Subject: Caged drone for sewer and tank inspection

Hello,

We inspect sewers, tanks and air ducts, and want to stop sending people into them. We need a small quadcopter in a protective cage that carries its own camera and lamps and can bump along the walls. We would take 150 a year for our crews.

It has to go through a 450 mm round opening and be no more than 180 mm high. Take-off mass should be 1,400 g. We need 12 minutes of flight on a battery, with a reserve. Our chargers are for 15.2 V four-cell packs. Crews fly to jobs, so a pack must stay under the airlines' 100 Wh. They change it in gloves, without tools.

Pilots fly at up to 1.5 m/s and will hit walls at that speed, leaning by up to 15 degrees. The propellers must never touch the wall. A bent piece is acceptable if the crew can change it on site by hand. It must also survive a 0.3 m drop onto its feet. Expect air of 40 °C, drips and dust, but no immersion.

The camera must look from straight down to straight up, and send live pictures to our 2.4 GHz ground stations. There is no other light down there, so we want 8,000 lm. When someone has a hand in the cage, the rotors must not be able to start, whatever the software does.

We are aiming at a works cost of €3,000 each, and have no budget for moulds. We know you as a small sheet-cutting and prototype workshop, and that you don't make structural parts of carbon or glass laminate. Please design within that.

Regards,
Head of field equipment

# The design

**What the opening and the wall ask for**

Two limits shape everything: 450 mm across and 180 mm high. A ball-shaped cage as wide as this drone would be more than twice too high, so the cage has to be flat: a guard plate round the rotors, with ribs above and below it.

The rotors come first. I take four 127 mm propellers, with motors 177 mm apart across and 162 mm along. The cage then measures 397 mm over its corners. With 152 mm propellers and the same gaps it would measure 457 mm and not pass. With 102 mm ones the rotors' power, which goes roughly with 1/diameter, would rise from about 379 to 472 W, and two minutes of flight would be lost.

For a mass near 1.5 kg, a hit at 1.5 m/s carries ½ × 1.525 × 1.5² = 1.7 J. I estimate 710 N on each of two ribs when a side meets a wall squarely. At 1,420 N the cage gives 2 × 1.7 / 1,420 = 2.4 mm. That force also means 95 g for everything on board.

**Rotors under, boards over, battery between**

The motors hang under their arms. If they stood on top, the propellers would cut into the electronics' cover: the cover is 97 mm wide at the nose, and the discs come within 25 mm of the centre line. Hung below, they pass under it. The price is that the nose shades about an eighth of each front disc.

The battery could lie on the deck with the boards. But its case is 54 mm high, the cover already reaches 35 mm, and the upper hoop is 66 mm up. Below, there are 50 mm between the left and right discs. A case 37 mm wide goes there with 6.5 mm to the rear blades on each side.

**Cage**

A moulded cage is ruled out by the tooling budget, and one piece could not be mended on site. I make it from flat pieces: one guard plate, eight C-shaped ribs and two eight-sided hoops, all routed from 2 mm aluminium 7075-T6. Carbon plate would save about 265 × (1 − 1.55/2.81) = 119 g here, but this shop doesn't work it.

Ribs and guard have matching open slots. Each rib's round heads hook over the hoops, so metal keeps the rib from backing out, and stretched rubber rings hold the 24 crossings together. To change a rib, the crew takes the battery out, unhooks rubber rings until the hoops can be pressed toward the guard, and pulls the rib out. The ribs' apexes stand proud of their knees, so an upright wall pushes on the guard edge on, where a thin plate is stiff.

**Arms, motors and camera tilt**

Full throttle gives about 9 N a rotor, or 36 N against 15 N of weight. In hover each rotor draws about 95 W at 14,000 rpm, which is at most 95 / 1,466 = 0.065 N m. A 2207 motor of 1950 rpm/V is rated at 0.08 N m and peaks at 0.15. The lower of its two 4 x 9 x 4 bearings carries the thrust.

The arm is 15 x 5 mm. At its clamping screw, 10 N × 86 mm on 49 mm³ gives 17.5 MPa, so under thrust stiffness matters, not strength. The tip moves about 0.2 mm in aluminium; in phenolic laminate it would move about 1.5 mm. Arms and centre plate are therefore 7075. The deck is phenolic laminate, at about half the weight of aluminium.

The camera turns between a micro servo and a 10 x 15 x 4 bearing. Some 25 g at 5 mm off the axis need 1.2 mN m, and the servo is rated at 70. The camera's lead leaves through the hollow pivot on the bearing side, so it twists instead of being dragged round.

**Energy and heat**

The airline limit and the charger's voltage lead to a 15.2 V, 6,500 mAh pack: 98.8 Wh. Using 82% of it at 405 W gives 12 minutes.

The soft pack lies in a hard case that slides into a tray from behind, plugs itself in over the last 9 mm and latches. A strap and a loose lead would be slower in gloves. Two strips of crash foam, 12 mm thick, lie under the tray's walls. A 0.3 m drop brings 4.5 J, which over 7.5 mm of crush is 600 N on average; I allow 800 N at the peak, led round the pack to the frame.

The computer's 6 W go through a fan sink of about 6 K/W behind filter mesh, plus 0.6 K/W for its pad: 40 + 6 × 6.6 = 80 °C. A duct gives that fan the whole front grille, so it doesn't breathe the cover's own warm air.

Four lamp boards take 4 × 11.5 V × 1.2 A = 55 W. They sit on bent 5052 aluminium brackets at the guard's front corners, in the propellers' inflow, and use the guard as a heat sink. They are dimmed to a tenth while the rotors stand, and a cut-out on each opens at 110 °C.

**Printed covers, bought electronics**

At 150 a year and without moulds, the covers, tray, battery case, camera housing, duct and antenna masts are sintered in PA12. That allows hollow shapes with seats and bosses in one piece, with melted-in inserts for the covers' screws. Motors, speed controller, computer, radio and sinks are catalogue units. Only the lamp, power and flight control boards are our own.

A latching button at the tail works a gate in the four motor signals. Released, it holds them low whatever the processor does. Each radio antenna stands 20 mm above the deck on a nylon mast, because it would radiate badly lying on aluminium.

**Building and mending**

The arms are clamped between centre plate and deck, and the guard laid on. The motors are screwed on from above, through guard and arm. Boards, camera unit, belly with tray, and cover follow; then lamps, antennas and propellers; the cage's hoops and ribs, and then the battery, come last. The three motor wires run along each arm to a plug in the cover's side, and the lamp leads are tied along the front arms and spokes. Hoops and ribs must come off before the cover does.

**Check against the brief**

- Size: met, 397 mm over the corners, before the buffers, and 159 mm high.
- Mass: missed. Cage 265 g, frame 151, motors and propellers 160, battery in its case 525 and the rest 425 make about 1,525 g, before the wires, the buffers and the plug. I see no cheap cure: will the buyer accept more?
- Flight time: 12 minutes on paper with 18% of the pack in reserve, before the mass of wires, buffers and plug, and with the lamps out; to be tested. With the lamps full on the draw is 465 W and the time 10.5 minutes at most, so the target is missed in full light. The pack can't grow: will the buyer accept that?
- Battery: met on voltage and on energy, at 98.8 Wh. The change needs no tool; the latch and the pull-out plug are to be tried in gloves.
- Wall at 1.5 m/s: missed. I estimate 495 MPa in the guard, against a yield of 500, for a square hit. Met by one rib, or at full tilt, the metal takes a slight set, and a bent guard can't be changed by hand. Leaning by 15 degrees on one rib or a corner, the blades may come within 1 mm of the wall. The battery's latch and tray are also near the nylon's strength, with little margin on the estimated peaks. Foam buffers on the ribs' outer edges and the guard's corners, out of the lamps' beams, must soften the hit until all these have a clear margin; the opening leaves (450 − 397) / 2 = 26.5 mm a side for them and for play. Their thickness, their stiffness and their hold on 2 mm edges are still to be worked out.
- Mending on site: met for ribs. A hoop is changed by hand too, but only with seven ribs off. Missed for the guard, which comes off with the motor and cover screws and is a workshop job. The buffers must keep it from bending.
- Drop of 0.3 m: to be tested.
- Camera from straight down to straight up: met on paper. The bay allows 90 degrees each way. On a spline of some 20 teeth a step is 360 / 20 = 18 degrees, so the horn may sit 9 degrees off, and a servo of 180 degrees would stop that much short at one end. This one turns 270 degrees, which leaves 135 − 90 − 9 = 36 degrees to spare at the worse end; the flight controller stops the camera at 90 each way.
- Live picture at 2.4 GHz: provided for; range to be tested.
- Light: 55 W at 150 lm/W would give 8,300 lm; to be tested.
- Heat, drips and dust: to be tested. Mesh covers the grilles, but the drone isn't sealed.
- Rotors locked: missed. While the button is released, the gate stops the flight controller's software but not the speed controller's own. While the button is pressed, only software holds the rotors, and a hand must reach into the cage to press or release it. A pull-out plug in the battery's lead, reached from outside the cage, must replace the button; pulled first, it leaves the motors no power. Its place at the cage's edge, its holder and a way for its wires clear of the rotors and the battery are still to be worked out. The wires add mass.
- €3,000: not costed, so not shown; parts, printing and working hours must be priced before release. Flat routed pieces, printing without moulds and catalogue electronics serve it.

The model that follows has neither the plug nor the buffers yet. Next:

1. Fit the plug, and size the buffers in wall tests: both hold up release.
2. Put both questions to the buyer.
3. Price parts, printing and working hours, also before release.

design.py (build123d, millimetres) builds the pieces and their assembly, and ends with product, the parts list, where each made piece names the folder of its shop programs. Its other words: bodies: what moves as one, the first standing still; joins: how the copies of a body hold; joints: a tree, each at 0 in the pose drawn; after: joints that move first; holds_by: the pair that keeps a setting, or hand, or load; stops: copies that meet at the end of a range; cables: drawn only; order: each copy with the way it comes from, and how far; show: about six seconds of the product at work; comes_out: pulls right out; limbs: a latch, tab or flap that bends as part of its piece; yearly: how many are made in a year; spec: the ratings, loads, sizes and flows of such a product; drives: what moves each axis; tools: tool points with their payload; balances: it walks, flies, swims or balances. Part 1 of 4:

FILE: design.py
"""Caged inspection quadcopter: routed cage and frame, sintered shell, four hanging motors, tilting camera."""
import functools
import math

from build123d import *


# Heights count from the middle of the deck; the nose points to -y; left and right are the viewer's.
CAGE_SHEET = "aluminium 7075-T6"
LAMINATE = "phenolic laminate"
PLATE, ARM_THICK, BOARD = 2, 5, 1.6
DECK_TOP, ARM_TOP = PLATE / 2, -PLATE / 2
ARM_BOTTOM = ARM_TOP - ARM_THICK
FRAME_BOTTOM = ARM_BOTTOM - PLATE
CLEAR = {2: 2.2, 2.5: 2.7, 3: 3.2, 4: 4.3}  # close clearance holes
PITCH = {2: 0.4, 2.5: 0.45, 3: 0.5, 5: 0.8, 7: 0.75}
PRESS_NUT_HOLE, PRESS_NUT_HEIGHT = 4.2, 1.5
INSERT_LENGTH = {3: 4, 4: 6}
TAPPING_PILOT = 1.7
QUARTERS = [(1, -1), (1, 1), (-1, 1), (-1, -1)]
ROTORS = ["front right", "rear right", "rear left", "front left"]

# Arms and rotors
MOTOR_X, MOTOR_Y = 88.5, 81
ARM_LENGTH, ARM_ANGLE = math.hypot(MOTOR_X, MOTOR_Y), math.degrees(math.atan2(MOTOR_Y, MOTOR_X))
ARM_WIDTH, ARM_COVER, MOTOR_SEAT_R = 15, 11, 12.5
ARM_ROOT, ARM_SCREW = 10, 34  # along the arm
ARM_WINDOWS, ARM_WINDOW_LENGTH = [(80.5, 7), (98.5, 9)], 15  # along the arm and width; they lie under the deck's tongue
MOTOR_PCD = 16  # standard 2207 base, sold as "16 x 16": four M3 on a 16 mm circle, opposite holes 16 apart
RISER_D, RISER_HEIGHT, RISER_BORE, RISER_POST = 13, 3, 8, 7
MOTOR_FACE = ARM_BOTTOM - RISER_HEIGHT
BASE_D, BASE_HEIGHT, BELL_D, BELL_RIM, MOTOR_HEIGHT, PROP_SHAFT = 24, 4, 27.5, 9, 20.5, 15
STATOR_D, STATOR_TOP, STATOR_HEIGHT, TUBE_D, TUBE_END = 22, -9.3, 7, 11, -17.5
MOTOR_BEARINGS = (-4.5, TUBE_END)
PROP_D, PROP_PITCH, HUB_D, HUB_HEIGHT = 127, 76, 13, 7  # standard M5 propeller seat
BLADE = [  # radius, chord, thickness, how far the section is swept back, and its trailing edge above the hub's lower face
    (5, 7, 2, 0, 0.4), (11, 10.5, 1.8, -0.2, -1), (18, 14, 1.5, -0.8, -2.2), (26, 15, 1.3, -1.2, -2.2), (35, 13.6, 1.1, -1.2, -1.5),
    (44, 11.2, 1, -0.4, -0.7), (52, 8.8, 0.9, 0.9, -0.2), (58, 7, 0.8, 2.3, 0.1), (61.5, 5.6, 0.7, 3.4, 0.3), (PROP_D / 2 - 0.3, 3.2, 0.6, 4.2, 0.5),
]
CAMBER, ROOT_TWIST = 0.05, 36  # of the chord; degrees
PROP_POSE = [-15, 91, -3, 6]
PROP_HAND = [-1, 1, -1, 1]  # 1 turns anticlockwise, seen from above

# Cage. Each rib's apex stands proud of its knees, so that a wall meets the guard edge on. A hard wall at 1.5 m/s, 1.7 J, met square by any
# of the four sides, gives 710 N on each of two ribs and 495 MPa; the sheet yields at 500. Met by one rib, or at the full 15 degrees of tilt, it
# strains the worst section to 1.4%, of 9% at break: that leaves a slight set and no crack. The blades stay clear of the wall in all of these.
HOOP_INSET, NODES = 105, [(191.5, 27.5), (186, 56.7)]  # radius and bearing of the side and end ribs
STRIP, HOOP_STRIP, SPOKE, FILLET_R = 5.5, 6.5, 8, 1.5
RING_X, RING_Y, RING_R, RING_SWEEP = 89, 79, 72, [(62, 61), (170, 29)]  # the inner edge, and its two arcs toward the waist
BUMPER_R, BUMPER_SHIFT = 76.5, 2.8  # a ring's outer edge, where it carries the ribs
SIDE_LINK_X, REAR_LINK_Y, REAR_LINK_HALF, WAIST_R, HOOP_NUB = 169, 151.5, 71, 3.2, 3
PLAY, INSIDE_R, CORD = 0.1, 0.95, 1.4  # the rubber rings' 1.5 cord thins as they are stretched by a seventh
GUARD_WEB, HOOP_WEB = (-10.5, -3), (-3.5, 2)  # what is left of a plate at a node, along the rib
GUARD_CHEEK, HOOP_CHEEK, NODE_TAPER = (3, 4.5), (4.5, 4), 18  # reach and half width beside the rib; degrees of the ring
HOOP_TAPER, ELBOW_R = 32, 12  # the hoop's cheeks run out along its strips; the blend of a front ring into its finger
# A rib's upper half, as corners: along it from the guard's node, height, radius. The lower half is the same, but reaches RIB_DROP further.
HOOP_HEIGHT, RIB_DROP, RIB_BACK, RIB_TIP, RIB_FINGER = 67.5, 3, 76.6, -114, 63
RIB_APEX, RIB_KNEE, RIB_CREST = (6, 0, 200), (-1, 56.5, 33), (-82, 78, 70)
RIB_HEAD = [(-99, RIB_BACK, 30), (RIB_TIP, RIB_BACK - 1.6, 8), (RIB_TIP, RIB_FINGER, 4)]
RIB_INNER = [(-99, 66.2, 12), (-86, 70.2, 30), (-3.5, 47.5, 28)]
JAW, JAW_HOOK, HOOK_LENGTH, HOOK_R = [(-3.5, 16, 24), (-9.5, 5, 3)], (-5.8, 6.8), 4, 0.4  # the flare round the guard, and the groove for its rubber ring
HOOP_Z, CAGE_FOOT = {1: HOOP_HEIGHT, -1: HOOP_HEIGHT + RIB_DROP}, RIB_BACK + RIB_DROP + CORD  # it stands on the lower hoop's rubber rings

# Shell. Rows: y, half width, half width of the roof, height of the shoulder, height of the roof's edge, crown
WALL, ROOF, GAP = 1.5, 2.4, 0.3
NOSE_Y, BROW_Y, STEP_Y, ROOF_Z = -146, -127, -53.5, 33
SEAM_Z, BELLY_Z, BILGE = ARM_BOTTOM, -11.5, 4
HALF, TAIL_Y = 48.5, 82
FRONT_ROW = (NOSE_Y, HALF, 38, 18, ROOF_Z, 0)
BACK_ROWS = [
    (STEP_Y, HALF, 38, 18, ROOF_Z, 2.2), (-44, 48.2, 35, 17.5, 33, 2.3), (-34, 46.3, 30.5, 17, 32.8, 2.3),
    (-22, 40.5, 26.5, 16.5, 32.5, 2.2), (-10, 38.3, 24, 16, 32.2, 2.1), (2, 37.4, 23.3, 15.5, 31.8, 2),
    (14, 36, 22.6, 15, 31, 2), (26, 33.5, 20.5, 14.5, 29.7, 2), (38, 29.5, 18, 14, 28, 2),
    (50, 26.2, 16.5, 14, 25.8, 2.3), (62, 23.8, 15, 13.7, 23.2, 2.7), (72, 21, 12.8, 13, 20.4, 3),
    (78, 17.4, 10, 12, 18.2, 2.6), (TAIL_Y, 12.5, 6.2, 11.2, 16, 1.3),
]
KNEE_Z, CHIN_Z, CHIN_ANGLE, JOWL_ANGLE, NOSE_CORNER, NOSE_EDGE_R = 19, 16, 35, 55, (7, 15), 1.5
BROW_ANGLE = math.degrees(math.atan2(BROW_Y - NOSE_Y, ROOF_Z - KNEE_Z))
BAY_HALF, BAY_BACK, BAY_CORNER, BAY_CHAMFER = 18.5, -114.5, 5, 2.2
CHIN_SIDE = 40.5  # the panel under the left cheek belongs to the belly
CHIN_RIBS, CHIN_RIB = [(-38.2, 3.6), (-23.5, 2.2)], (4, 34, 3)  # behind that panel: x, width; from its top, length, depth
GRILLE_HALF, GRILLE_FRONT, GRILLE_CORNER, GRILLE_CROSS, GRILLE_DEPTH = 32, -89.5, 6, -66, 0.9
CHEVRON_ANGLE, CHEVRON_PITCH, CHEVRON_SLOT, CHEVRON_TIPS = 33, 3.25, 1.7, (1.5, 6)  # tip radii of the side nests and the others
TAIL_VENT, TAIL_ROOF = (33, 70, 16.5, 8), 2.4  # front y, rear y, half width, radius of the outer arch
TAIL_VENT_PITCH, TAIL_VENT_SLOT, TAIL_VENT_ARCHES, TAIL_VENT_RIM, TAIL_VENT_BAR = 2.8, 1.3, 5, 1, 2
SCOOP = [(-91.5, 27, 0), (-103, 16, 0.6), (BAY_BACK, 11, 1.2)]  # y, half width and depth of the ramp
PANEL_DEPTH, BROW_PANEL = 0.5, [(-21.5, 2.5), (-21.5, 21.5), (-35.5, 21.5), (-40, 9), (-39, 2.5)]  # across and up the left brow
FLANK_PANEL = (-109, 13, 12, 6)  # on the right flank: y, z, length, height
SHOULDER_PANEL, CORNER_DIMPLE = (-58, 22.5, 6, 5), (-135.5, 6.5, 5)  # on both sides: y, z, length, height; y, z, diameter
MESH, MESH_RIM = 0.3, 2
DUCT_Z, DUCT_DEPTH, DUCT_WALL, DUCT_MOUTH = ROOF_Z - ROOF - MESH, 4.5, 1, 36
HOOD_END, HOOD_WIDTH, HOOD_TOP, HOOD_R = {-1: 70, 1: 51}, 17, {-1: 14.5, 1: 12}, 5  # of the front and rear arms
CHEEK_X, WINDOW_D, WINDOW_DEPTH, SENSOR_D, SENSOR_SEAT = 29.8, 12, 1, 8.5, 2.5
FLANK_WINDOW, FLANK_AIM = (37.8, -13, 9), (8, 12)  # degrees aft and up: its 24 degree cone passes between the ribs and over the guard
BUTTON_Z, BUTTON_D, BUTTON_LENGTH, BUTTON_NUT = 8, 7, 9, (9, 2)  # standard M7 x 0.75 bush
CHEEK_SCREW = (-31, -116)
NOSE_SCREW, WAIST_SCREW, TAIL_SCREW = (42, -98), (31, 0), (9.5, 74)
END_SCREWS, WAIST_SCREWS = ([(sx * x, y) for sx in (1, -1) for x, y in screws] for screws in ((NOSE_SCREW, TAIL_SCREW), (WAIST_SCREW,)))
SHELL_SCREWS = END_SCREWS + WAIST_SCREWS
BOSS_D, BOSS_HEIGHT, TOE, POST_D, SHELL_SCREW_Z = 7.5, 8.5, 5, 8.6, -6

# Deck
DECK_FRONT, DECK_HALF, FINGER_END, TAB = -111, HALF - 2.2, -138, 8.6
DECK_EDGE = [(DECK_HALF, DECK_FRONT), (DECK_HALF, -42), (36, -21, 15), (33, 16, 25), (21.5, 51), (17, TAIL_SCREW[1])]
CABLE_WINDOW, WINDOW_CORNER, EDGING = (9, 20), 3, 0.8
CABLE_WINDOWS = [(sx * x, y) for sx in (1, -1) for x, y in ((33, -71), (6.5, -44))]  # for the signal leads, and for the battery's
RADIO_Y, RECORDER_Y = 43, -85
DECK_WINDOWS = [(0, 0, 16, 16), (0, RECORDER_Y, 18, 14), (0, RADIO_Y, 14, 16), *[(*place, *CABLE_WINDOW) for place in CABLE_WINDOWS]]
CENTRE_PLATE = [(0, 22, 20), (23, 31.5, 4), (32.8, 20.5, 4), (22, 0, 16)]

# Camera. Rows of the housing, from the tilt axis: y, width, height, corner radius
TILT_Y, TILT_Z, TILT_RANGE = -131, 13.2, 90
CAMERA_ROWS = [(-9, 18.5, 17.5, 4), (-7.5, 21, 19.5, 4.5), (-3, 23, 21, 5), (1.5, 25.5, 22.4, 4.5), (5.5, 27.6, 23, 4.2), (8.7, 28, 23, 4.2)]
CAMERA_FRONT, CAMERA_SPLIT, CAMERA_BACK = CAMERA_ROWS[0][0], CAMERA_ROWS[-1][0], 13
CAMERA_FACET = (9.3, 35)  # the snout's four corners are cut off: distance from the axis at the front, and slope
HUB_R, HUB_DROP, HUB_END, LENS_D = 7.2, 2.5, 17.7, 14
SNOUT_EDGE = 0.8
LENS_SEAT, CAMERA_BOARD_Y, CAMERA_SCREW_Y = -6.5, 6.6, 10.5
CAMERA_SCREWS = [(sx * 9.5, sz * 7) for sx, sz in QUARTERS]
GASKET, GASKET_ROOM = (16.6, 2.5), 1.7  # diameter and free thickness; squeezed by a third
HORN, HORN_FLOOR = (11, 5, 2.5), -15
PIVOT_BEARING, BEARING_X, COLUMN_R, KEEPER_DROP = (10, 15, 4), 19.5, 9.5, 9.8  # standard 6700 bearing
KEEPER_WASHER, LEAD_GATE = (6, 0.5), 2.4  # the lead enters the bearing's seat sideways through this gate
STUB_NOSE_D, STUB_NOSE, STUB_BORE, STUB_FLANGE, STUB_LEAD = 9, 5.5, 6.5, (11.4, 1), 0.4
STUB_JOURNAL_D, STUB_SEAT_D, STUB_SEAT = PIVOT_BEARING[0] + 0.006, STUB_NOSE_D + 0.1, 9
STUB_GROOVE, SET_SCREW_X, SET_SCREW_LENGTH, SET_SCREW_PILOT = (8.2, 3), 15, 5, 2.5
CAMERA_LEAD, CAMERA_SOCKET, CAMERA_SOCKET_X = 1.6, (2.4, 1.8, 5.5), 10.1  # micro-coax, whose plugs pass the stub's bore
STUB_JOURNAL = BEARING_X + PIVOT_BEARING[2] - HUB_END
SERVO_X, SERVO_CASE, SERVO_NOSE, SERVO_EAR, SERVO_EAR_Z = -22, (23, 12, 18), 6, 4.5, (-5.5, -4)
SERVO_HOLES = (-8.3, 19.3)
BEAM_Y, BEAM_WIDTH, BEAM_HEIGHT, BEAM_SCREWS = -106.5, 8, 7, (-31, 28)

# Lamps. Each loses 8 W through its bracket and the guard's strips: 45 K above the air in a propeller's inflow (65 W/m2K).
# The controller dims them to a tenth while the rotors stand; a cut-out on each board opens at 110 C.
LAMP_FOOT, LAMP_ANGLE, LAMP_TILT = (120.5, -141.5), 33, 50
LAMP_BOARD, LAMP_BOARD_THICK, LAMP_RISE = (33, 19), 1, 8.5  # its middle lies so far up the bracket from the bend
LAMP_SHEET, LAMP_BEND, LAMP_PLATE, LAMP_CORNER = 1.5, 1.5, (34, 19), 2.5
LED_SPOTS, LED_SIZE = [(-0.5, 4.2), (-9, 4.2), (-9, -4.2), (-0.5, -4.2)], 5
LAMP_HOLES, LAMP_HEADER = [(5.5, 7), (-14, -7)], 11.5
LAMP_SCREW, LAMP_HEEL, LAMP_WINDOW = (4.2, 18), (8, 22), (12, 7, 8.5)  # half width and depth of the foot's end; width, depth and middle of its air way

# Electronics
STACK_PITCH, STACK_HOLE, GROMMET_HEIGHT = 30.5, 4, 7.5  # standard 30.5 x 30.5 controller stack
STACK_Z = [DECK_TOP + PRESS_NUT_HEIGHT + k * GROMMET_HEIGHT for k in range(3)]
ESC_Z, FC_Z = (z + (GROMMET_HEIGHT - BOARD) / 2 for z in STACK_Z[:2])
ESC_SIZE, FC_SIZE = (44, 46), (39, 39)
SPACER, RADIO_SPACER, STANDOFF = (5, 3), (5, 5), (5, 8)  # diameter, height
COMPUTER_Y, COMPUTER_SIZE, COMPUTER_HOLES = -71, (55, 40), (48, 33)
POWER_SIZE, POWER_SHIFT = (66, 50), -4
POWER_Z = DECK_TOP + SPACER[1]
COMPUTER_Z = POWER_Z + BOARD + STANDOFF[1]
MODULE_SIZE, MODULE_PITCH = 31, 25.5  # standard 25.5 x 25.5 modules
RADIO_Z, RECORDER_Z, CARD_SHIFT, CARD_WINDOW = DECK_TOP + RADIO_SPACER[1], ARM_TOP - SPACER[1], 7.5, (33, 33)
CHIP_HEIGHT, PAD, PAD_FITTED = 1.5, (14, 0.5), 0.4
# Heat, in air of 40 C. Each sink is screwed down on a pad of 6 W/mK, which adds 0.6 K/W with its two faces; behind mesh a fan sink gives 6 K/W, not 4.5.
# Computer, 6 W, ducted to the front grille: 80 C. Power board, 4.7 W in the same 0.8 l/s of air: 87 C. Radio, 4 W in the shell's air of 50 C: 76 C.
# Recorder, 3 W from 5,000 mm2 in the rotors' inflow (25 W/m2K): 66 C. The air leaves by the arms' notches and the belly.
FAN_SINK, RECORDER_SINK = (30, 30, 10), (17, 30, 14)
SINK_BASE, FIN, FIN_PITCH, FAN_HEIGHT, SINK_POST, SINK_THREAD = 1.2, 0.8, 3, 6, 4.5, 5
SINK_Z, RECORDER_SINK_Z = CHIP_HEIGHT + PAD_FITTED, 3.2  # above their boards; the recorder's clears the sockets
STEREO_Y, STEREO_SIZE, STEREO_BASE, STEREO_SCREW_X = -43, (44, 14, 8), 30, 6
LEAD_SLOT = (18.5, STEREO_Y, 5, 10)  # x, y, width, length

# Battery. The soft pack lies in foam in a hard case, which slides into the tray from behind, plugs itself in and latches.
VOLTS, BATTERY, BATTERY_FRONT = 15.2, (32, 140, 49), -24
FOAM, PADDING, FOAM_FLAPS = 2, 1.3, (6, 22)  # free and fitted; the widths of the bands round the pack's two ends, and of the strip under it
CASE_WALL, CASE_CORNER, LID_LIP, GLUE_LINE = 1.2, 2.5, (0.8, 2), 0.1
CASE_HALF, CASE_TOP = BATTERY[0] / 2 + PADDING + CASE_WALL, BELLY_Z - GAP
LID_Z = CASE_TOP - CASE_WALL
BATTERY_TOP = LID_Z - PADDING
CASE_BOTTOM = BATTERY_TOP - BATTERY[2] - PADDING - CASE_WALL
CASE_FRONT, CASE_REAR = BATTERY_FRONT - PADDING - CASE_WALL, BATTERY_FRONT + BATTERY[1] + PADDING + CASE_WALL
GRIP_GROOVES, GRIP_GROOVE = (100, 104, 108, 112), (1.6, 0.3)  # under the case, opposite the latch
SOCKET_BODY, SOCKET_POLE, PLUG_ENGAGED = (21, 10.4), 5.5, 9  # standard XT90 mating face
CAP_WIDTH, PLUG_BODY, PLUG_CAP, SOCKET_SHROUD, SOCKET_CAP = 24, 6, 7, 12, 9  # the potted caps over the solder cups; lengths
SOCKET_Y, SOCKET_Z, SOCKET_FLOAT, SOCKET_WINDOW = -42.5, LID_Z - GLUE_LINE - SOCKET_BODY[1] / 2, 0.5, (19, 23)
SNOUT_HALF, SNOUT_BOTTOM = CAP_WIDTH / 2 + GLUE_LINE + CASE_WALL, SOCKET_Z - SOCKET_BODY[1] / 2 - CASE_WALL
LATCH, LATCH_HEAD, LATCH_LIFT, LATCH_ROOT, LATCH_PLAY = (22, 2), 3.5, 3, 114, 0.4  # its spring's width and thickness, and its thickness under the staple; the lid is its stop
BARB, THUMB_PAD, LATCH_CHEEK = (4, 1, 2.2), (96, 103, 0.8), 3.5  # ramp, land and height; from, to and height
LATCH_TIP, LATCH_TOP = TAIL_Y + 2 * GAP, CASE_TOP + LATCH_LIFT + LATCH_HEAD
STAPLE_Y, STAPLE_BAR = LATCH_TIP + BARB[0] + BARB[1] + LATCH_PLAY, (7, 3.5)

# Battery tray. 400 N sideways on the battery, a bump at 1.5 m/s, load it to 42 of 48 MPa and take 4 of the 6.5 mm between its case and the rear blades.
TRAY_HALF, TRAY_FLOOR, TRAY_BASE = CASE_HALF + GAP, CASE_BOTTOM - GAP, 2
TRAY_MOUTH, TRAY_LEAD_IN, TRAY_RIB, TRAY_FOOT = 58, 1, 2, 3
TRAY_SCREW_X, TRAY_SCREW_Y, TRAY_BOSS, TRAY_EAR, WAIST_EAR = 24.5, (-31, 44), 6, 3, 7.5  # heights of the belly's bosses and the tray's ears
TRAY_SCREWS = [(sx * TRAY_SCREW_X, y) for sx in (1, -1) for y in TRAY_SCREW_Y]
TRAY_WINDOWS = [(-16, 12), (22, 22)]  # in its floor: y, length
BELLY_RAIL, BELLY_BRACE = (20.5, 3, 28), 2  # x, width, length
# A foam skid under each wall takes a drop of 0.3 m, 4.5 J, in 7.5 mm at 0.3 to 0.4 MPa; the walls lead its 800 N past the pack to the frame.
SKID, SKID_Y = (15, 64, 12), 6
SKID_X, SKID_Z = TRAY_HALF + WALL / 2, SKID[2] - CAGE_FOOT  # they stand level with the ribs' feet

# Sockets, in each board's own frame: the middle of the mouth, the way it looks and, on bought boards, its width and height
POWER_SOCKETS = {
    "right lamps": (14, 21, 90), "left lamps": (-14, 21, 90), "controller": (-33, 6, 180),
    "radio": (33, 7, 0), "computer": (33, -9, 0), "servo": (-33, -9, 180),
}
POWER_INLET, INLET_HOLE = (2.4, 17.5), 1.6
FC_SOCKETS = {"power": (-19.5, -6, 180), "computer": (19.5, -4, 0), "radio": (19.5, 4, 0), "speed controller": (-4.5, 19.5, 90), "button": (6.5, 19.5, 90)}
SOCKET_DEPTH, SH, GH = 4.2, 2.9, 4.3  # standard JST SH and GH, lying
COMPUTER_SOCKETS = {
    "power": (27.5, 6, 0, 10.8, GH), "stereo": (27.5, -8, 0, 8, SH), "recorder": (-27.5, -8.5, 180, 8, SH), "fan": (-27.5, 0, 180, 4, SH), "radio": (-27.5, 8.5, 180, 8, SH),
    "brow": (-14, -20, 270, 6, SH), "face": (-4, -20, 270, 6, SH), "right flank": (-14, 20, 90, 6, SH), "left flank": (14, 20, 90, 6, SH), "controller": (0, 20, 90, 5, SH),
}
RADIO_SOCKETS = {  # on the underside
    "power": (15.5, 6, 0, 5.8, GH), "controller": (15.5, -1, 0, 5, SH), "right antenna": (15.5, -7.5, 0, 3.5, SH),
    "fan": (-15.5, 7.5, 180, 4, SH), "video": (-15.5, 0, 180, 8, SH), "left antenna": (-15.5, -7.5, 180, 3.5, SH),
}
RECORDER_SOCKETS = {"camera": (15.5, 0, 0, 6, SH), "computer": (-15.5, 0, 180, 8, SH)}

# Harness
PLUG, PLUG_OUT, SLEEVE_LENGTH = (19, 11.5, 6), 10, 6  # Amass MR30, mated
TIE = (2.5, 0.9)
ARM_TIE, SPOKE_TIE = 89, 157  # along the arm
PHASE_WIRE, BATTERY_WIRE, BRAID = 2, 5.2, 1.5  # 18 and 10 AWG
ANTENNA_LENGTH, ANTENNA_WIRE, ANTENNA_STEM, ANTENNA_HUB = 56, 1.4, 8, (4, 2.6)  # half a wave at 2.44 GHz; the stem's length, width and height
MAST_HEIGHT, MAST_LEAN = 20, 22  # the dipole stands a sixth of a wave above the deck, and so far across the arm toward the nose
MAST_WIDTH, MAST_STRUT, MAST_SOLE, MAST_WINDOW, MAST_PLAY = 12, 4, 2, 5, 0.2


def polar(radius, angle):
    return radius * math.cos(math.radians(angle)), radius * math.sin(math.radians(angle))


def grid(width, length, y=0):
    """The four corners of a hole pattern on the centre line."""
    return [(sx * width / 2, y + sy * length / 2) for sx, sy in QUARTERS]


def heading(sx, sy, angle):
    """An angle of the rear right quarter, mirrored into another quarter."""
    return sy * (angle if sx > 0 else 180 - angle)


def on_arm(sx, sy, along, z=0):
    """A place on an arm, with x outward along it."""
    return Rot(0, 0, heading(sx, sy, ARM_ANGLE)) * Pos(along, 0, z)


def node_places(inset=0, z=0):
    """The eight crossings of the ribs with a plate, with x outward."""
    return [Rot(0, 0, heading(sx, sy, angle)) * Pos(radius - inset, 0, z) for sx, sy in QUARTERS for radius, angle in NODES]


def lamp_place(sx):
    """Under the middle of a lamp bracket's bend, with y toward the motor."""
    return Pos(sx * LAMP_FOOT[0], LAMP_FOOT[1]) * Rot(0, 0, sx * LAMP_ANGLE)


def facet(z, angle):
    """A face of the nose that starts at height z and looks up by the angle."""
    return Plane((0, NOSE_Y, z), x_dir=(1, 0, 0), z_dir=(0, *polar(1, 180 - angle)))


def both_sides(corners):
    """A right half outline and its mirror image."""
    return [*corners, *[(-x, *rest) for x, *rest in reversed(corners) if x]]


def rounded(*corners):
    """A flat face from corners (x, y) or (x, y, radius)."""
    with BuildSketch() as outline:
        Polygon(*[corner[:2] for corner in corners])
        for x, y, *radius in corners:
            if radius:
                fillet(outline.vertices().sort_by_distance((x, y, 0))[0], radius[0])
    return outline.sketch


def inside_corners(plan):
    """The inside corners of a flat piece that have room for a fillet."""
    face, ways = plan.face(), {}
    for edge in face.edges():
        for end, way in (0, 1), (1, -1):
            ways.setdefault(tuple(round(v, 3) for v in edge @ end), []).append((edge % end * way, edge.length))
    between = {point: first + second for point, ((first, a), (second, b)) in ways.items() if (first + second).length > 0.1 and min(a, b) > FILLET_R}
    corners = [point for point, way in between.items() if not face.is_inside(Vector(point) + way.normalized() * 0.1)]
    return [vertex for vertex in face.vertices() if tuple(round(v, 3) for v in vertex) in corners]


def block(half, front, rear, bottom, top):
    """A box on the centre line."""
    return Solid.make_box(2 * half, rear - front, top - bottom, Plane((-half, front, bottom)))


def turned(*outline):
    """A solid of revolution about z from (radius, z) corners."""
    with BuildPart() as part:
        with BuildSketch(Plane.XZ):
            Polygon(*outline)
        revolve(axis=Axis.Z)
    return part.part


STANDING = (Align.CENTER, Align.CENTER, Align.MIN)
HANGING = (Align.CENTER, Align.CENTER, Align.MAX)
OUTWARD, INWARD = (Align.MIN, Align.CENTER), (Align.MAX, Align.CENTER)
ABOVE, BELOW, RIGHT, LEFT, FRONT, BEHIND = (0, 0, 1), (0, 0, -1), (1, 0, 0), (-1, 0, 0), (0, -1, 0), (0, 1, 0)
FLIP = Rot(180, 0, 0)
MOTOR_HOLES = [polar(MOTOR_PCD / 2, 45 + 90 * k) for k in range(4)]
STACK_HOLES = grid(STACK_PITCH, STACK_PITCH)
ARM_HOLES = [polar(ARM_SCREW, heading(*quarter, ARM_ANGLE)) for quarter in QUARTERS]
LAMP_FACE = Pos(0, 0, LAMP_BEND + LAMP_SHEET) * Rot(LAMP_TILT, 0, 0) * Pos(0, LAMP_RISE, LAMP_BEND + LAMP_SHEET)
LAMPS = [(sx, way) for sx in (1, -1) for way in (1, -1)]  # side, above or below the guard
LAMP_BRACKETS = [lamp_place(sx) * Rot(0, 90 - 90 * way, 0) * Pos(0, 0, PLATE / 2) for sx, way in LAMPS]
LAMP_BOARDS = [place * LAMP_FACE * Rot(0, 0, 90 - 90 * sx * way) for place, (sx, way) in zip(LAMP_BRACKETS, LAMPS)]
TILT = Pos(0, TILT_Y, TILT_Z)
ALONG_X, ALONG_Y = Rot(0, 90, 0), Rot(-90, 0, 0)
KEEPER = TILT * Pos(BEARING_X + PIVOT_BEARING[2], 0, -KEEPER_DROP) * ALONG_X  # this screw's washer keeps the bearing in
SERVO = Plane((SERVO_X, TILT_Y, TILT_Z), x_dir=(0, *polar(1, CHIN_ANGLE - 90)), z_dir=(1, 0, 0))  # lies along the chin
BROW, FACE, CHIN, JOWL = facet(KNEE_Z, BROW_ANGLE), facet(KNEE_Z, 0), facet(CHIN_Z, -CHIN_ANGLE), facet(SEAM_Z, -JOWL_ANGLE)
WINDOWS = [
    BROW.location * Pos(CHEEK_X, 12), FACE.location * Pos(CHEEK_X, -10),
    *[Pos(sx * FLANK_WINDOW[0], *FLANK_WINDOW[1:]) * Rot(0, 0, sx * FLANK_AIM[0]) * Rot(0, sx * (90 - FLANK_AIM[1]), 0) for sx in (1, -1)],
    CHIN.location * Pos(-CHEEK_X, -9.5),
]


# Cage and frame

def slot(width):
    """A square-ended slot along +x, with the cutter's relief at both sides of its end."""
    with BuildSketch() as cut:
        Rectangle(14, width + PLAY, align=OUTWARD)
        with Locations(*[(INSIDE_R, way * (width + PLAY) / 2) for way in (1, -1)]):
            Circle(INSIDE_R)
    return cut.sketch


def rib_half(way):
    """The upper (1) or lower half of a rib's outline: over the knee, round the head and the hoop's notch, and back to the jaw."""
    inner, outer = HOOP_WEB[0] - PLAY / 2 - HOOP_INSET, HOOP_WEB[1] + PLAY / 2 - HOOP_INSET
    roof, drop = HOOP_HEIGHT + PLATE / 2, HOOP_Z[way] - HOOP_HEIGHT
    notch = [(inner, RIB_FINGER, 1), (inner, roof), (outer, roof), (outer, RIB_INNER[0][1], 0.3)]
    half = [RIB_KNEE, RIB_CREST, *RIB_HEAD, *notch, *RIB_INNER]
    return [(u, way * (z + drop), *r) for u, z, *r in half] + [(u, way * z, r) for u, z, r in JAW]


def make_rib():
    """C-shaped rib. Its jaws slide onto the guard, and its two round heads hook over the hoops, so that it cannot back out."""
    with BuildPart() as rib:
        with BuildSketch() as plan:
            add(rounded(RIB_APEX, *rib_half(1), *reversed(rib_half(-1))))
            with Locations(Pos(GUARD_WEB[1], 0) * Rot(0, 0, 180)):
                add(slot(PLATE), mode=Mode.SUBTRACT)
            for way, z in HOOP_Z.items():
                with Locations(*[(u - side * (INSIDE_R - PLAY / 2) - HOOP_INSET, way * (z + PLATE / 2)) for u, side in zip(HOOP_WEB, (-1, 1))]):
                    Circle(INSIDE_R, mode=Mode.SUBTRACT)
                with Locations((JAW_HOOK[0], way * (JAW_HOOK[1] + INSIDE_R - CORD / 2 + HOOK_LENGTH / 2))):  # grooves for the rubber rings
                    SlotCenterToCenter(HOOK_LENGTH, 2 * INSIDE_R, rotation=90, mode=Mode.SUBTRACT)
                fillet(plan.vertices().sort_by_distance((JAW_HOOK[0] - INSIDE_R, way * (JAW_HOOK[1] + HOOK_LENGTH - INSIDE_R), 0))[0], HOOK_R)
                with Locations((RIB_TIP + CORD - INSIDE_R - HOOK_LENGTH / 2, way * (z + PLATE / 2))):
                    SlotCenterToCenter(HOOK_LENGTH, 2 * INSIDE_R, mode=Mode.SUBTRACT)
        extrude(amount=PLATE / 2, both=True)
    return rib.part


def make_hoop():
    """Eight-sided hoop that ties the ribs' tips together, above and below."""
    nodes = sorted(node_places(HOOP_INSET), key=lambda node: math.atan2(node.position.Y, node.position.X))
    corners = [(node.position.X, node.position.Y) for node in nodes]
    middle, (reach, half) = rounded(*corners), HOOP_CHEEK
    outside, inside = offset(middle, HOOP_STRIP / 2), offset(middle, -HOOP_STRIP / 2)
    with BuildPart() as hoop:
        with BuildSketch() as plan:
            add(outside)
            add(inside, mode=Mode.SUBTRACT)
            for k, node in enumerate(nodes):  # the slot's cheeks taper off along both strips
                before, after = [(node.inverse() * nodes[(k + way) % len(nodes)]).position.normalized() * HOOP_TAPER for way in (-1, 1)]
                add(node * rounded(tuple(before)[:2], (reach, -half, 1), (reach, half, 1), tuple(after)[:2], (HOOP_WEB[0], 0)))
            with Locations((0, max(y for _, y in corners) - HOOP_STRIP / 2 + 1)):
                Circle(HOOP_NUB)
            fillet(inside_corners(plan), FILLET_R)
            with Locations(*[node * Pos(HOOP_WEB[1], 0) for node in nodes]):
                add(slot(PLATE), mode=Mode.SUBTRACT)
            with Locations(*[node * Pos(HOOP_WEB[0], 0) for node in nodes]):
                RectangleRounded(8, PLATE + 2 * (CORD + INSIDE_R), INSIDE_R, align=INWARD, mode=Mode.SUBTRACT)
        extrude(amount=PLATE / 2, both=True)
    return hoop.part


def rotor_window(more):
    """The opening round the rear right propeller, grown by more."""
    with BuildSketch() as window:
        with BuildLine():
            edge = ThreePointArc((RING_X - RING_R - more, RING_Y), (RING_X, RING_Y + RING_R + more), (RING_X + RING_R + more, RING_Y))
            start = edge @ 0
            for radius, angle in RING_SWEEP:
                edge = JernArc(edge @ 1, edge % 1, radius + more, -angle)
            Polyline(edge @ 1, (start.X, (edge @ 1).Y), start)
        make_face()
    return window.sketch


def node_pad(node):
    """What the rear right ring gains at a node: the web and the slot's cheeks, which taper off along the ring."""
    centre, (reach, half) = Vector(RING_X, RING_Y), GUARD_CHEEK
    bearing = math.degrees(math.atan2(node.position.Y - RING_Y, node.position.X - RING_X))
    first, last = [tuple((node.inverse() * Pos(centre + Vector(polar(RING_R + STRIP / 2, bearing + way * NODE_TAPER)))).position)[:2] for way in (-1, 1)]
    return node * rounded(first, (reach, -half, 1.5), (reach, half, 1.5), last, (GUARD_WEB[0], 4, 2), (GUARD_WEB[0], -4, 2))


def guard_tabs(gap=0, beyond=0):
    """The guard's ends under the shell's screws, or their notches in the deck"""
    half = TAB / 2 + gap
    (x, y), (waist, _), (_, tail) = NOSE_SCREW, WAIST_SCREW, TAIL_SCREW
    boxes = [
        (x - half, x + half + beyond, DECK_FRONT - beyond, y + half), (waist - half, waist + half + beyond, -half, half),
        (-half, RING_X - RING_R + beyond, tail - half, tail + half + beyond),
    ]
    with BuildSketch() as tabs:
        for left, right, front, rear in boxes:
            with Locations(*both_sides([((left + right) / 2, (front + rear) / 2)])):
                RectangleRounded(right - left, rear - front, 2)
    return tabs.sketch


def lamp_foot():
    """The outline of a lamp bracket's foot"""
    half = LAMP_PLATE[0] / 2
    return rounded(*both_sides([(half, 0), (half, LAMP_SHEET, 4), (*LAMP_HEEL, 4)]))


def lamp_pad():
    """The seat of that foot on the guard, between the ring and the spoke"""
    half, toe, (heel, depth) = LAMP_PLATE[0] / 2, LAMP_BEND + LAMP_SHEET, LAMP_HEEL
    return rounded((-half, -toe), (half + SPOKE / 2, -toe), (half, depth), (-heel, depth, 4), (-half, LAMP_SHEET, 4))


def lamp_holes():
    """Two screw holes, and a way for the propeller's air past the backs of both lamps."""
    width, depth, middle = LAMP_WINDOW
    with BuildSketch() as holes:
        with Locations((0, middle)):
            SlotOverall(width, depth)
        with Locations(*both_sides([LAMP_SCREW])):
            Circle(CLEAR[2.5] / 2)
    return holes.sketch


def make_guard():
    """Guard plate, a wear part: four rings with their links and spokes. It lies round the deck and lifts off the frame."""
    link, inner = SIDE_LINK_X + STRIP / 2, CHIN_SIDE + GAP
    with BuildSketch() as quarter:
        add(rotor_window(STRIP))
        with Locations(Vector(RING_X, RING_Y) + Vector(polar(BUMPER_SHIFT, ARM_ANGLE))):
            Circle(BUMPER_R)
        add(rounded((RING_X, 0), (link, 0), (link, RING_Y + SPOKE), (RING_X, RING_Y)))
        add(rotor_window(0), mode=Mode.SUBTRACT)
        with Locations(on_arm(1, 1, ARM_LENGTH)):
            Circle(MOTOR_SEAT_R)
            Rectangle(RING_R + 1, SPOKE, align=OUTWARD)
        add([node_pad(node) for node in node_places()[2:4]])
        Rectangle(WAIST_SCREW[0], 2 * TAIL_SCREW[1], align=OUTWARD, mode=Mode.SUBTRACT)
        split(bisect_by=Plane.XZ, keep=Keep.BOTTOM)
    with BuildSketch() as waist:
        with Locations((link - STRIP, 0)):
            Rectangle(110, 2 * RING_Y, align=INWARD)
        add([rotor_window(STRIP), mirror(rotor_window(STRIP), Plane.XZ, mode=Mode.PRIVATE)], mode=Mode.SUBTRACT)
        fillet(waist.vertices().sort_by(Axis.X)[0], WAIST_R)
    with BuildPart() as guard:
        with BuildSketch() as plan:
            add(quarter.sketch)
            mirror(about=Plane.XZ)
            add(waist.sketch, mode=Mode.SUBTRACT)
            with Locations((0, -TAB)):
                Rectangle(2 * inner, REAR_LINK_Y, align=(Align.CENTER, Align.MAX), mode=Mode.SUBTRACT)
            add(rounded((inner, NOSE_SCREW[1]), (inner, FINGER_END + 4), (DECK_HALF, FINGER_END), (DECK_HALF, NOSE_SCREW[1])))
            with Locations((0, REAR_LINK_Y)):
                Rectangle(REAR_LINK_HALF, STRIP, align=OUTWARD)
            add(lamp_place(1) * lamp_pad())
            mirror(about=Plane.YZ)
            add(guard_tabs())
            fillet([plan.vertices().sort_by_distance((sx * DECK_HALF, FINGER_END + 1, 0))[0] for sx in (1, -1)], ELBOW_R)
            fillet(inside_corners(plan), FILLET_R)
            with Locations(*[node * Pos(GUARD_WEB[1], 0) for node in node_places()]):
                add(slot(PLATE), mode=Mode.SUBTRACT)
            for sx in 1, -1:
                add(lamp_place(sx) * lamp_holes(), mode=Mode.SUBTRACT)
            with Locations(*[on_arm(*quarter, ARM_LENGTH) * Pos(*hole) for quarter in QUARTERS for hole in MOTOR_HOLES], *[Pos(*screw) for screw in SHELL_SCREWS]):
                Circle(CLEAR[3] / 2, mode=Mode.SUBTRACT)
        extrude(amount=PLATE / 2, both=True)
    return guard.part


def make_deck():
    """Upper centre plate: it carries the electronics, and its four tongues cover the arms."""
    holes = {
        CLEAR[2]: [*grid(MODULE_PITCH, MODULE_PITCH, RADIO_Y), *grid(MODULE_PITCH, MODULE_PITCH, RECORDER_Y)],
        CLEAR[2.5]: grid(*COMPUTER_HOLES, COMPUTER_Y),
        CLEAR[3]: [(x, BEAM_Y) for x in BEAM_SCREWS],
        PRESS_NUT_HOLE: [*STACK_HOLES, *ARM_HOLES],
    }
    with BuildPart() as deck:
        with BuildSketch() as plan:
            add(rounded(*both_sides(DECK_EDGE)))
            with Locations(*[on_arm(*quarter, 0) for quarter in QUARTERS]):
                RectangleRounded(ARM_LENGTH - MOTOR_SEAT_R - GAP, ARM_COVER, 1, align=OUTWARD)
            add(guard_tabs(GAP, 8), mode=Mode.SUBTRACT)
            fillet(inside_corners(plan), FILLET_R)
            for x, y, width, length in DECK_WINDOWS:
                with Locations((x, y)):
                    RectangleRounded(width, length, WINDOW_CORNER, mode=Mode.SUBTRACT)
            for diameter, places in holes.items():
                with Locations(*places):
                    Circle(diameter / 2, mode=Mode.SUBTRACT)
        extrude(amount=PLATE / 2, both=True)
    return deck.part


def make_arm():
    """Motor arm, lightened toward its tip; two of the four lie turned over, so that the inner hole meets the stack's screw."""
    stack_hole = polar(math.hypot(*STACK_HOLES[0]), 45 - ARM_ANGLE)
    with BuildPart() as arm:
        with BuildSketch() as plan:
            with Locations((ARM_ROOT, 0)):
                RectangleRounded(ARM_LENGTH - ARM_ROOT, ARM_WIDTH, 4, align=OUTWARD)
            with Locations((ARM_LENGTH, 0)):
                Circle(MOTOR_SEAT_R)
            fillet(inside_corners(plan), 10)
            for along, width in ARM_WINDOWS:
                with Locations((along, 0)):
                    SlotOverall(ARM_WINDOW_LENGTH, width, mode=Mode.SUBTRACT)
        extrude(amount=ARM_THICK / 2, both=True)
        with Locations(stack_hole, (ARM_SCREW, 0), *[(ARM_LENGTH + x, y) for x, y in MOTOR_HOLES]):
            Hole(CLEAR[3] / 2)
    return arm.part


def make_centre_plate():
    # Clamps the arms' roots from below
    right = [*CENTRE_PLATE, *[(x, -y, r) for x, y, r in reversed(CENTRE_PLATE[:-1])]]
    with BuildPart() as plate:
        with BuildSketch():
            add(rounded(*both_sides(right)))
            Circle(7, mode=Mode.SUBTRACT)
        extrude(amount=PLATE / 2, both=True)
        with Locations(*STACK_HOLES, *ARM_HOLES):
            Hole(CLEAR[3] / 2)
    return plate.part

def make_riser():
    """Four posts on a ring set the motor, and with it the propeller, off from the arm."""
    with BuildPart() as riser:
        with BuildSketch() as plan:
            Circle(RISER_D / 2)
            with Locations(*MOTOR_HOLES):
                Circle(RISER_POST / 2)
            fillet(inside_corners(plan), 2)
        extrude(amount=RISER_HEIGHT / 2, both=True)
        Hole(RISER_BORE / 2)
        with Locations(*MOTOR_HOLES):
            Hole(CLEAR[3] / 2)
    return riser.part


def make_antenna_mast():
    # Holds a dipole clear of the metal. Its saddle straddles the deck's tongue under the motor's leads, and a tie runs through its window
    half, lip = ARM_WIDTH / 2, GAP - PLATE
    socket = [side + 2 * MAST_PLAY for side in ANTENNA_HUB]
    with BuildPart() as mast:
        with BuildSketch(Plane.YZ):
            add(rounded(*both_sides([(half, MAST_SOLE), (half, lip), (ARM_COVER / 2 + GAP, lip), (ARM_COVER / 2 + GAP, 0)])))
            add(rounded(
                (-half, 0), (MAST_STRUT - half, 0), (MAST_STRUT - half, MAST_SOLE + MAST_STRUT / 2, MAST_STRUT),
                (MAST_STRUT / 2 - MAST_LEAN, MAST_HEIGHT), (-MAST_STRUT / 2 - MAST_LEAN, MAST_HEIGHT - MAST_STRUT / 2)))
            with Locations((-MAST_LEAN, MAST_HEIGHT)):
                RectangleRounded(*[side + 2 * WALL for side in socket], WALL)
                Rectangle(*socket, mode=Mode.SUBTRACT)
        extrude(amount=MAST_WIDTH / 2, both=True)
        with BuildSketch(Plane.YZ):
            Polygon((0, MAST_SOLE), (-half, MAST_SOLE), (-half, lip), (-MAST_LEAN, lip), (-MAST_LEAN, MAST_SOLE + MAST_WINDOW), (0, MAST_SOLE + MAST_WINDOW))
        extrude(amount=TIE[0] / 2 + GAP, both=True, mode=Mode.SUBTRACT)
    return mast.part


def lashing(*corners):
    """A rubber ring that runs through corners (along, height) on both sides of a rib, and crosses it at the first and the last."""
    side = (PLATE + CORD) / 2
    with BuildPart() as ring:
        with BuildLine() as path:
            ends = [(u, 0, z) for u, z in (corners[0], corners[-1])]
            FilletPolyline(ends[0], *[(u, side, z) for u, z in corners], ends[1], radius=INSIDE_R)
        with BuildSketch(Plane(ends[0], z_dir=BEHIND)):
            Circle(CORD / 2)
        sweep(path=path.wire())
        mirror(about=Plane.XZ)
    return ring.part


def make_node_ring():
    """Hooked on both jaws and passed behind the guard, it draws the rib home."""
    behind, half = GUARD_WEB[0] - CORD / 2 + PLAY, PLATE / 2 + 0.3
    return lashing(JAW_HOOK, (behind, half), (behind, -half), (JAW_HOOK[0], -JAW_HOOK[1]))


def make_hoop_ring():
    """Slipped over the rib's head, drawn under the hoop and hooked on the head's tip, it lifts the hoop into its notch."""
    outer, under = HOOP_CHEEK[0] + CORD / 2, -(PLATE + CORD) / 2
    return lashing((outer, RIB_BACK + CORD / 2 - HOOP_HEIGHT), (outer, under), (HOOP_WEB[0] - 0.4, under), (RIB_TIP + HOOP_INSET + CORD / 2, PLATE / 2))


# Shell

def section(row, wall=0, roof=0):
    """The shell's outline across one row, or that of the room in it."""
    y, half, top_half, shoulder, top, crown = row
    half, top_half, shoulder, top = half - wall, top_half - wall + 0.6 * roof, shoulder - 0.35 * wall, top - roof
    side = [(top_half, top), (half, shoulder), (half, BELLY_Z + BILGE + 0.4 * wall), (half - BILGE + 0.6 * wall, BELLY_Z + wall)]
    with BuildSketch() as outline:
        with BuildLine():
            Polyline(*both_sides(side))
            if crown:
                ThreePointArc((-top_half, top), (0, top + crown), (top_half, top))
            else:
                Line((-top_half, top), (top_half, top))
        make_face()
        fillet(outline.vertices().filter_by_position(Axis.Y, 0, 50), 5 - wall)
    return (Plane.XZ.offset(-y) * outline.sketch).face()


@functools.cache
def nose(wall=0, roof=0):
    """The faceted front with its two cheeks and the camera's bay, or the room in it."""
    corner_x, corner_y = NOSE_CORNER
    plan = [(HALF + 1, 0), (HALF + 1, NOSE_Y + corner_y * (corner_x + 1) / corner_x + 2.4 * wall), (HALF - corner_x - 0.65 * wall, NOSE_Y + wall)]
    bay = [(BAY_HALF + wall, BAY_BACK + wall, BAY_CORNER + wall), (BAY_HALF + wall, NOSE_Y - 5)]
    with BuildPart() as part:
        extrude(section((NOSE_Y - 1, *FRONT_ROW[1:]), wall, roof), STEP_Y - NOSE_Y + 1, dir=(0, 1, 0))
        extrude(rounded(*both_sides(plan)), 50, both=True, mode=Mode.INTERSECT)
        split(bisect_by=BROW.offset(-wall), keep=Keep.BOTTOM)
        split(bisect_by=JOWL.offset(-wall), keep=Keep.BOTTOM)
        with Locations(CHIN.offset(-wall).location):
            Box(60, 100, 30, align=(Align.MAX, Align.CENTER, Align.MIN), mode=Mode.SUBTRACT)
        extrude(rounded(*both_sides(bay)), 50, both=True, mode=Mode.SUBTRACT)
        if not wall:
            on = lambda plane: [edge for edge in part.edges() if all(abs(plane.to_local_coords(edge @ t).Z) < 1e-3 for t in (0, 0.5, 1))]
            jowl = [edge for edge in on(JOWL) if edge.center().X > 0 and edge.center().Z > BELLY_Z + 1 and edge.center().X < HALF - BILGE]
            fillet([edge for edge in {*on(BROW), *on(FACE)} if edge.center().Z > SEAM_Z + 1] + jowl, NOSE_EDGE_R)
            extrude(Pos(0, 0, ROOF_Z - BAY_CHAMFER) * rounded(*both_sides(bay)), BAY_CHAMFER + 1, dir=ABOVE, taper=-45, mode=Mode.SUBTRACT)
    return part.part


@functools.cache
def skin():
    """The outer body of shell and belly."""
    with BuildPart() as body:
        add(nose())
        loft([section(row) for row in BACK_ROWS])
    return body.part


@functools.cache
def aft_room():
    """The room behind the front grille."""
    *rows, (_, half, top_half, shoulder, top, crown) = BACK_ROWS[1:]
    first, last = (STEP_Y, *FRONT_ROW[1:4], ROOF_Z - 2, 1.1), (TAIL_Y - WALL, half + 1.6, top_half + 1, shoulder, top + 0.8, crown)
    with BuildPart() as room:
        loft([section(row, WALL, WALL if row[0] < 0 else TAIL_ROOF) for row in (first, *rows, last)])
    return room.part


def hood(top):
    """The rounded cowl over a motor plug; it ends at x = 0."""
    with BuildPart() as cowl:
        with BuildSketch(Plane.YZ):
            add(rounded(*both_sides([(HOOD_WIDTH / 2, DECK_TOP + GAP), (HOOD_WIDTH / 2, top, HOOD_R)])))
        extrude(amount=-HOOD_WIDTH)
        fillet(cowl.faces().sort_by(Axis.X)[-1].edges().filter_by_position(Axis.Z, DECK_TOP + 1, top + 1), NOSE_EDGE_R)
    return cowl.part


@functools.cache
def hull():
    """Shell and belly as one hollow body, with the sensors' seats."""
    with BuildPart() as seats:
        with Locations(*[window * Pos(0, 0, -SENSOR_SEAT) for window in WINDOWS]):
            Cylinder(WINDOW_D / 2 + 1, 2 * SENSOR_SEAT, align=STANDING)
        add(skin(), mode=Mode.INTERSECT)
    with BuildPart() as body:
        add(skin())
        for sx, sy in QUARTERS:
            add(on_arm(sx, sy, HOOD_END[sy]) * hood(HOOD_TOP[sy]))
        add(nose(WALL, ROOF), mode=Mode.SUBTRACT)
        add(aft_room(), mode=Mode.SUBTRACT)
        add(seats.part)
        with Locations(*[window * Pos(0, 0, -WINDOW_DEPTH) for window in WINDOWS]):
            Cylinder(WINDOW_D / 2, 5, align=STANDING, mode=Mode.SUBTRACT)
            Cylinder(SENSOR_D / 2 + GAP, 2 * SENSOR_SEAT, mode=Mode.SUBTRACT)
    return body.part


def screw_seats(diameter):
    """A pad round each of the shell's screws, with a toe that grips the deck beside the guard's end."""
    with BuildSketch() as seats:
        with Locations(*[(x, y + (TOE if y <= 0 else -TOE) / 2) for x, y in SHELL_SCREWS]):
            SlotCenterToCenter(TOE, diameter, rotation=90)
    return seats.sketch


def below_seam(gap):
    """What belongs to the belly: all under the seam, and the panel under the left cheek."""
    with BuildPart() as region:
        with Locations((0, 0, SEAM_Z)):
            Box(200, 400, 20, align=HANGING)
        with Locations((-CHIN_SIDE + gap, NOSE_Y + WALL + gap, SEAM_Z)):
            Box(CHIN_SIDE - BAY_HALF - WALL - 2 * gap, 25, CHIN_Z + 1 - SEAM_Z, align=Align.MIN)
    return region.part


def grille_outline(inset=0):
    half, front = GRILLE_HALF - inset, GRILLE_FRONT + inset
    return rounded(*both_sides([(half, STEP_Y - 0.2 - inset), (half, front + GRILLE_CORNER, 3), (half - GRILLE_CORNER, front, 3)]))


def grille_slots():
    """Four nests of chevrons that point at the middle of the front grille."""
    reach = polar(60, CHEVRON_ANGLE)
    with BuildSketch() as slots:
        for turn, (along, across) in (0, reach), (180, reach), (90, reach[::-1]), (270, reach[::-1]):
            step = math.hypot(along, across) / across
            for k in range(7):
                near = ((k + 0.5) * CHEVRON_PITCH - CHEVRON_SLOT / 2) * step
                far = near + CHEVRON_SLOT * step
                tip = CHEVRON_TIPS[turn % 180 > 0]
                chevron = rounded((near, 0, tip if k else 0.3), (near + along, -across), (far + along, -across), (far, 0, tip), (far + along, across), (near + along, across))
                add(Pos(0, GRILLE_CROSS) * Rot(0, 0, turn) * chevron)
        add(grille_outline(0.8), mode=Mode.INTERSECT)
    return [face for face in slots.faces() if face.area > 3]


def tail_arch(inset, front=TAIL_VENT[0]):
    """An arch that points at the tail."""
    start, rear, half, radius = TAIL_VENT
    lean = math.atan2(half - radius, rear - radius - start)
    foot = half - inset / math.cos(lean) + (start - front) * math.tan(lean)
    return rounded((foot, front), (0, front + foot / math.tan(lean), max(radius - inset * 0.6, 0.6)), (-foot, front))


def tail_slots():
    with BuildSketch() as slots:
        for k in range(TAIL_VENT_ARCHES):
            add(tail_arch(k * TAIL_VENT_PITCH))
            add(tail_arch(k * TAIL_VENT_PITCH + TAIL_VENT_SLOT), mode=Mode.SUBTRACT)
    return slots.sketch


def roof_layer(body, outline, depth):
    """The top layer of a body within an outline."""
    with BuildPart() as layer:
        extrude(Pos(0, 0, ROOF_Z) * outline, ROOF_Z - BACK_ROWS[-1][3], dir=BELOW)
        add(body, mode=Mode.INTERSECT)
        add(Pos(0, 0, -depth) * body, mode=Mode.SUBTRACT)
    return layer.part


def vent_bars():
    """A sunken cross that ties the tail's arches together"""
    front, rear, half, _ = TAIL_VENT
    with BuildPart() as bars:
        with Locations((0, (front + rear) / 2, BACK_ROWS[-1][3])):
            Box(TAIL_VENT_BAR, rear - front + 2, ROOF_Z, align=STANDING)
            Box(2 * half, TAIL_VENT_BAR, ROOF_Z, align=STANDING)
        add(Pos(0, 0, -2 * PANEL_DEPTH) * skin(), mode=Mode.INTERSECT)
        add(aft_room(), mode=Mode.SUBTRACT)
    return bars.part


def scoop():
    """A ramp with hollow, bevelled sides, which deepens from the grille to the bay."""
    with BuildPart() as ramp:
        for y, half, depth in SCOOP:
            with BuildSketch(Plane.XZ.offset(-y)):
                Polygon(*both_sides([(half, ROOF_Z - depth + 0.1), (half + 6, ROOF_Z - depth + 2.1)]))
        loft()
    return ramp.part


def side_marks():
    """A sunken panel on each shoulder, and a dimple at each corner of the nose."""
    _, half, top_half, shoulder, top, _ = FRONT_ROW
    (y, z, *size), (dimple_y, dimple_z, diameter), (corner_x, corner_y) = SHOULDER_PANEL, CORNER_DIMPLE, NOSE_CORNER
    slope = Plane((half - (half - top_half) * (z - shoulder) / (top - shoulder), y, z), x_dir=BEHIND, z_dir=(top - shoulder, 0, half - top_half))
    corner = Plane((HALF - corner_x + corner_x * (dimple_y - NOSE_Y) / corner_y, dimple_y, dimple_z), z_dir=(corner_y, -corner_x, 0))
    with BuildPart() as marks:
        with BuildSketch(slope):
            RectangleRounded(*size, 1)
        with BuildSketch(corner):
            Circle(diameter / 2)
        extrude(amount=PANEL_DEPTH, both=True)
        mirror(about=Plane.YZ)
    return marks.part


def make_shell():
    """Upper shell, open below; it drops over the frame, the electronics and the camera's bracket."""
    with BuildPart() as bosses:
        extrude(Pos(0, 0, DECK_TOP) * screw_seats(BOSS_D), BOSS_HEIGHT, dir=ABOVE)
        for x, y in SHELL_SCREWS:  # a web ties each boss to the flank
            with Locations((x, y, DECK_TOP + GAP)):
                Box(14, 2.4, BOSS_HEIGHT - 2, rotation=(0, 0, 0 if x > 0 else 180), align=(Align.MIN, Align.CENTER, Align.MIN))
        add(skin(), mode=Mode.INTERSECT)
    with BuildPart() as shell:
        add(hull())
        add(below_seam(0), mode=Mode.SUBTRACT)
        # Notches for the guard's strips and the arms; the cooling air leaves under them
        with BuildSketch(Plane.XY.offset(DECK_TOP + GAP)):
            Rectangle(2 * HALF, 12)
            with Locations(*both_sides([(RING_X - RING_R - 2.2, TAIL_Y - 4)])):
                Rectangle(9.5, 18)
            with Locations(*both_sides([(CHIN_SIDE + 5, FINGER_END)])):
                Rectangle(10, 15)
            with Locations((-CHIN_SIDE, TILT_Y)):
                Rectangle(HALF - WALL - CHIN_SIDE, 10, align=INWARD)
        extrude(amount=-10, mode=Mode.SUBTRACT)
        with BuildSketch(Plane.XY.offset(DECK_TOP + GAP)):
            with Locations(*[on_arm(*quarter, ARM_SCREW + 3) for quarter in QUARTERS]):
                Rectangle(40, ARM_WIDTH + 4, align=OUTWARD)
        extrude(amount=-10, mode=Mode.SUBTRACT)
        add(bosses.part)
        with Locations(*[(x, y, DECK_TOP) for x, y in SHELL_SCREWS]):
            Cylinder(2, INSERT_LENGTH[3] + 2, align=STANDING, mode=Mode.SUBTRACT)
        for sx, sy in QUARTERS:  # the motor plugs, and over each a way for a lamp's or antenna's lead
            with Locations(on_arm(sx, sy, HOOD_END[sy] - 6, DECK_TOP)):
                Box(24, PLUG[1] + 2 * GAP, PLUG[2] + GAP, align=STANDING, mode=Mode.SUBTRACT)
                Box(24, 5, PLUG[2] + 3, align=STANDING, mode=Mode.SUBTRACT)
        with BuildSketch(Plane.YZ):  # the tilt bracket's columns fill these slots
            with Locations((TILT_Y, TILT_Z - 15)):
                SlotCenterToCenter(30, 2 * (COLUMN_R + GAP), rotation=90)
        extrude(amount=BAY_HALF + WALL + 0.05, both=True, mode=Mode.SUBTRACT)
        with BuildSketch(Plane.XY.offset(ROOF_Z)):
            add(grille_outline())
        extrude(amount=-GRILLE_DEPTH, mode=Mode.SUBTRACT)
        with BuildSketch(Plane.XY.offset(ROOF_Z)):
            add(grille_slots())
        extrude(amount=-ROOF - 1, mode=Mode.SUBTRACT)
        add(scoop(), mode=Mode.SUBTRACT)
        with BuildSketch(BROW):
            add(rounded(*[(*corner, 1.5) for corner in BROW_PANEL]))
        extrude(amount=-PANEL_DEPTH, mode=Mode.SUBTRACT)
        with BuildSketch(Plane.YZ.offset(HALF)):
            with Locations(FLANK_PANEL[:2]):
                RectangleRounded(*FLANK_PANEL[2:], 1.5)
        extrude(amount=-PANEL_DEPTH, mode=Mode.SUBTRACT)
        add(side_marks(), mode=Mode.SUBTRACT)
        add(roof_layer(skin(), tail_arch(-TAIL_VENT_RIM, TAIL_VENT[0] - TAIL_VENT_RIM), PANEL_DEPTH), mode=Mode.SUBTRACT)
        with BuildSketch(Plane.XY.offset(ROOF_Z)):
            add(tail_slots())
        extrude(amount=-16, mode=Mode.SUBTRACT)
        add(vent_bars())
        with Locations((*CHEEK_SCREW, ROOF_Z)):
            Hole(2 + 1.5 * GAP, ROOF + 1)
        with Locations(Pos(0, TAIL_Y, BUTTON_Z) * ALONG_Y):
            Hole(BUTTON_D / 2 + GAP, 4)
    return shell.part
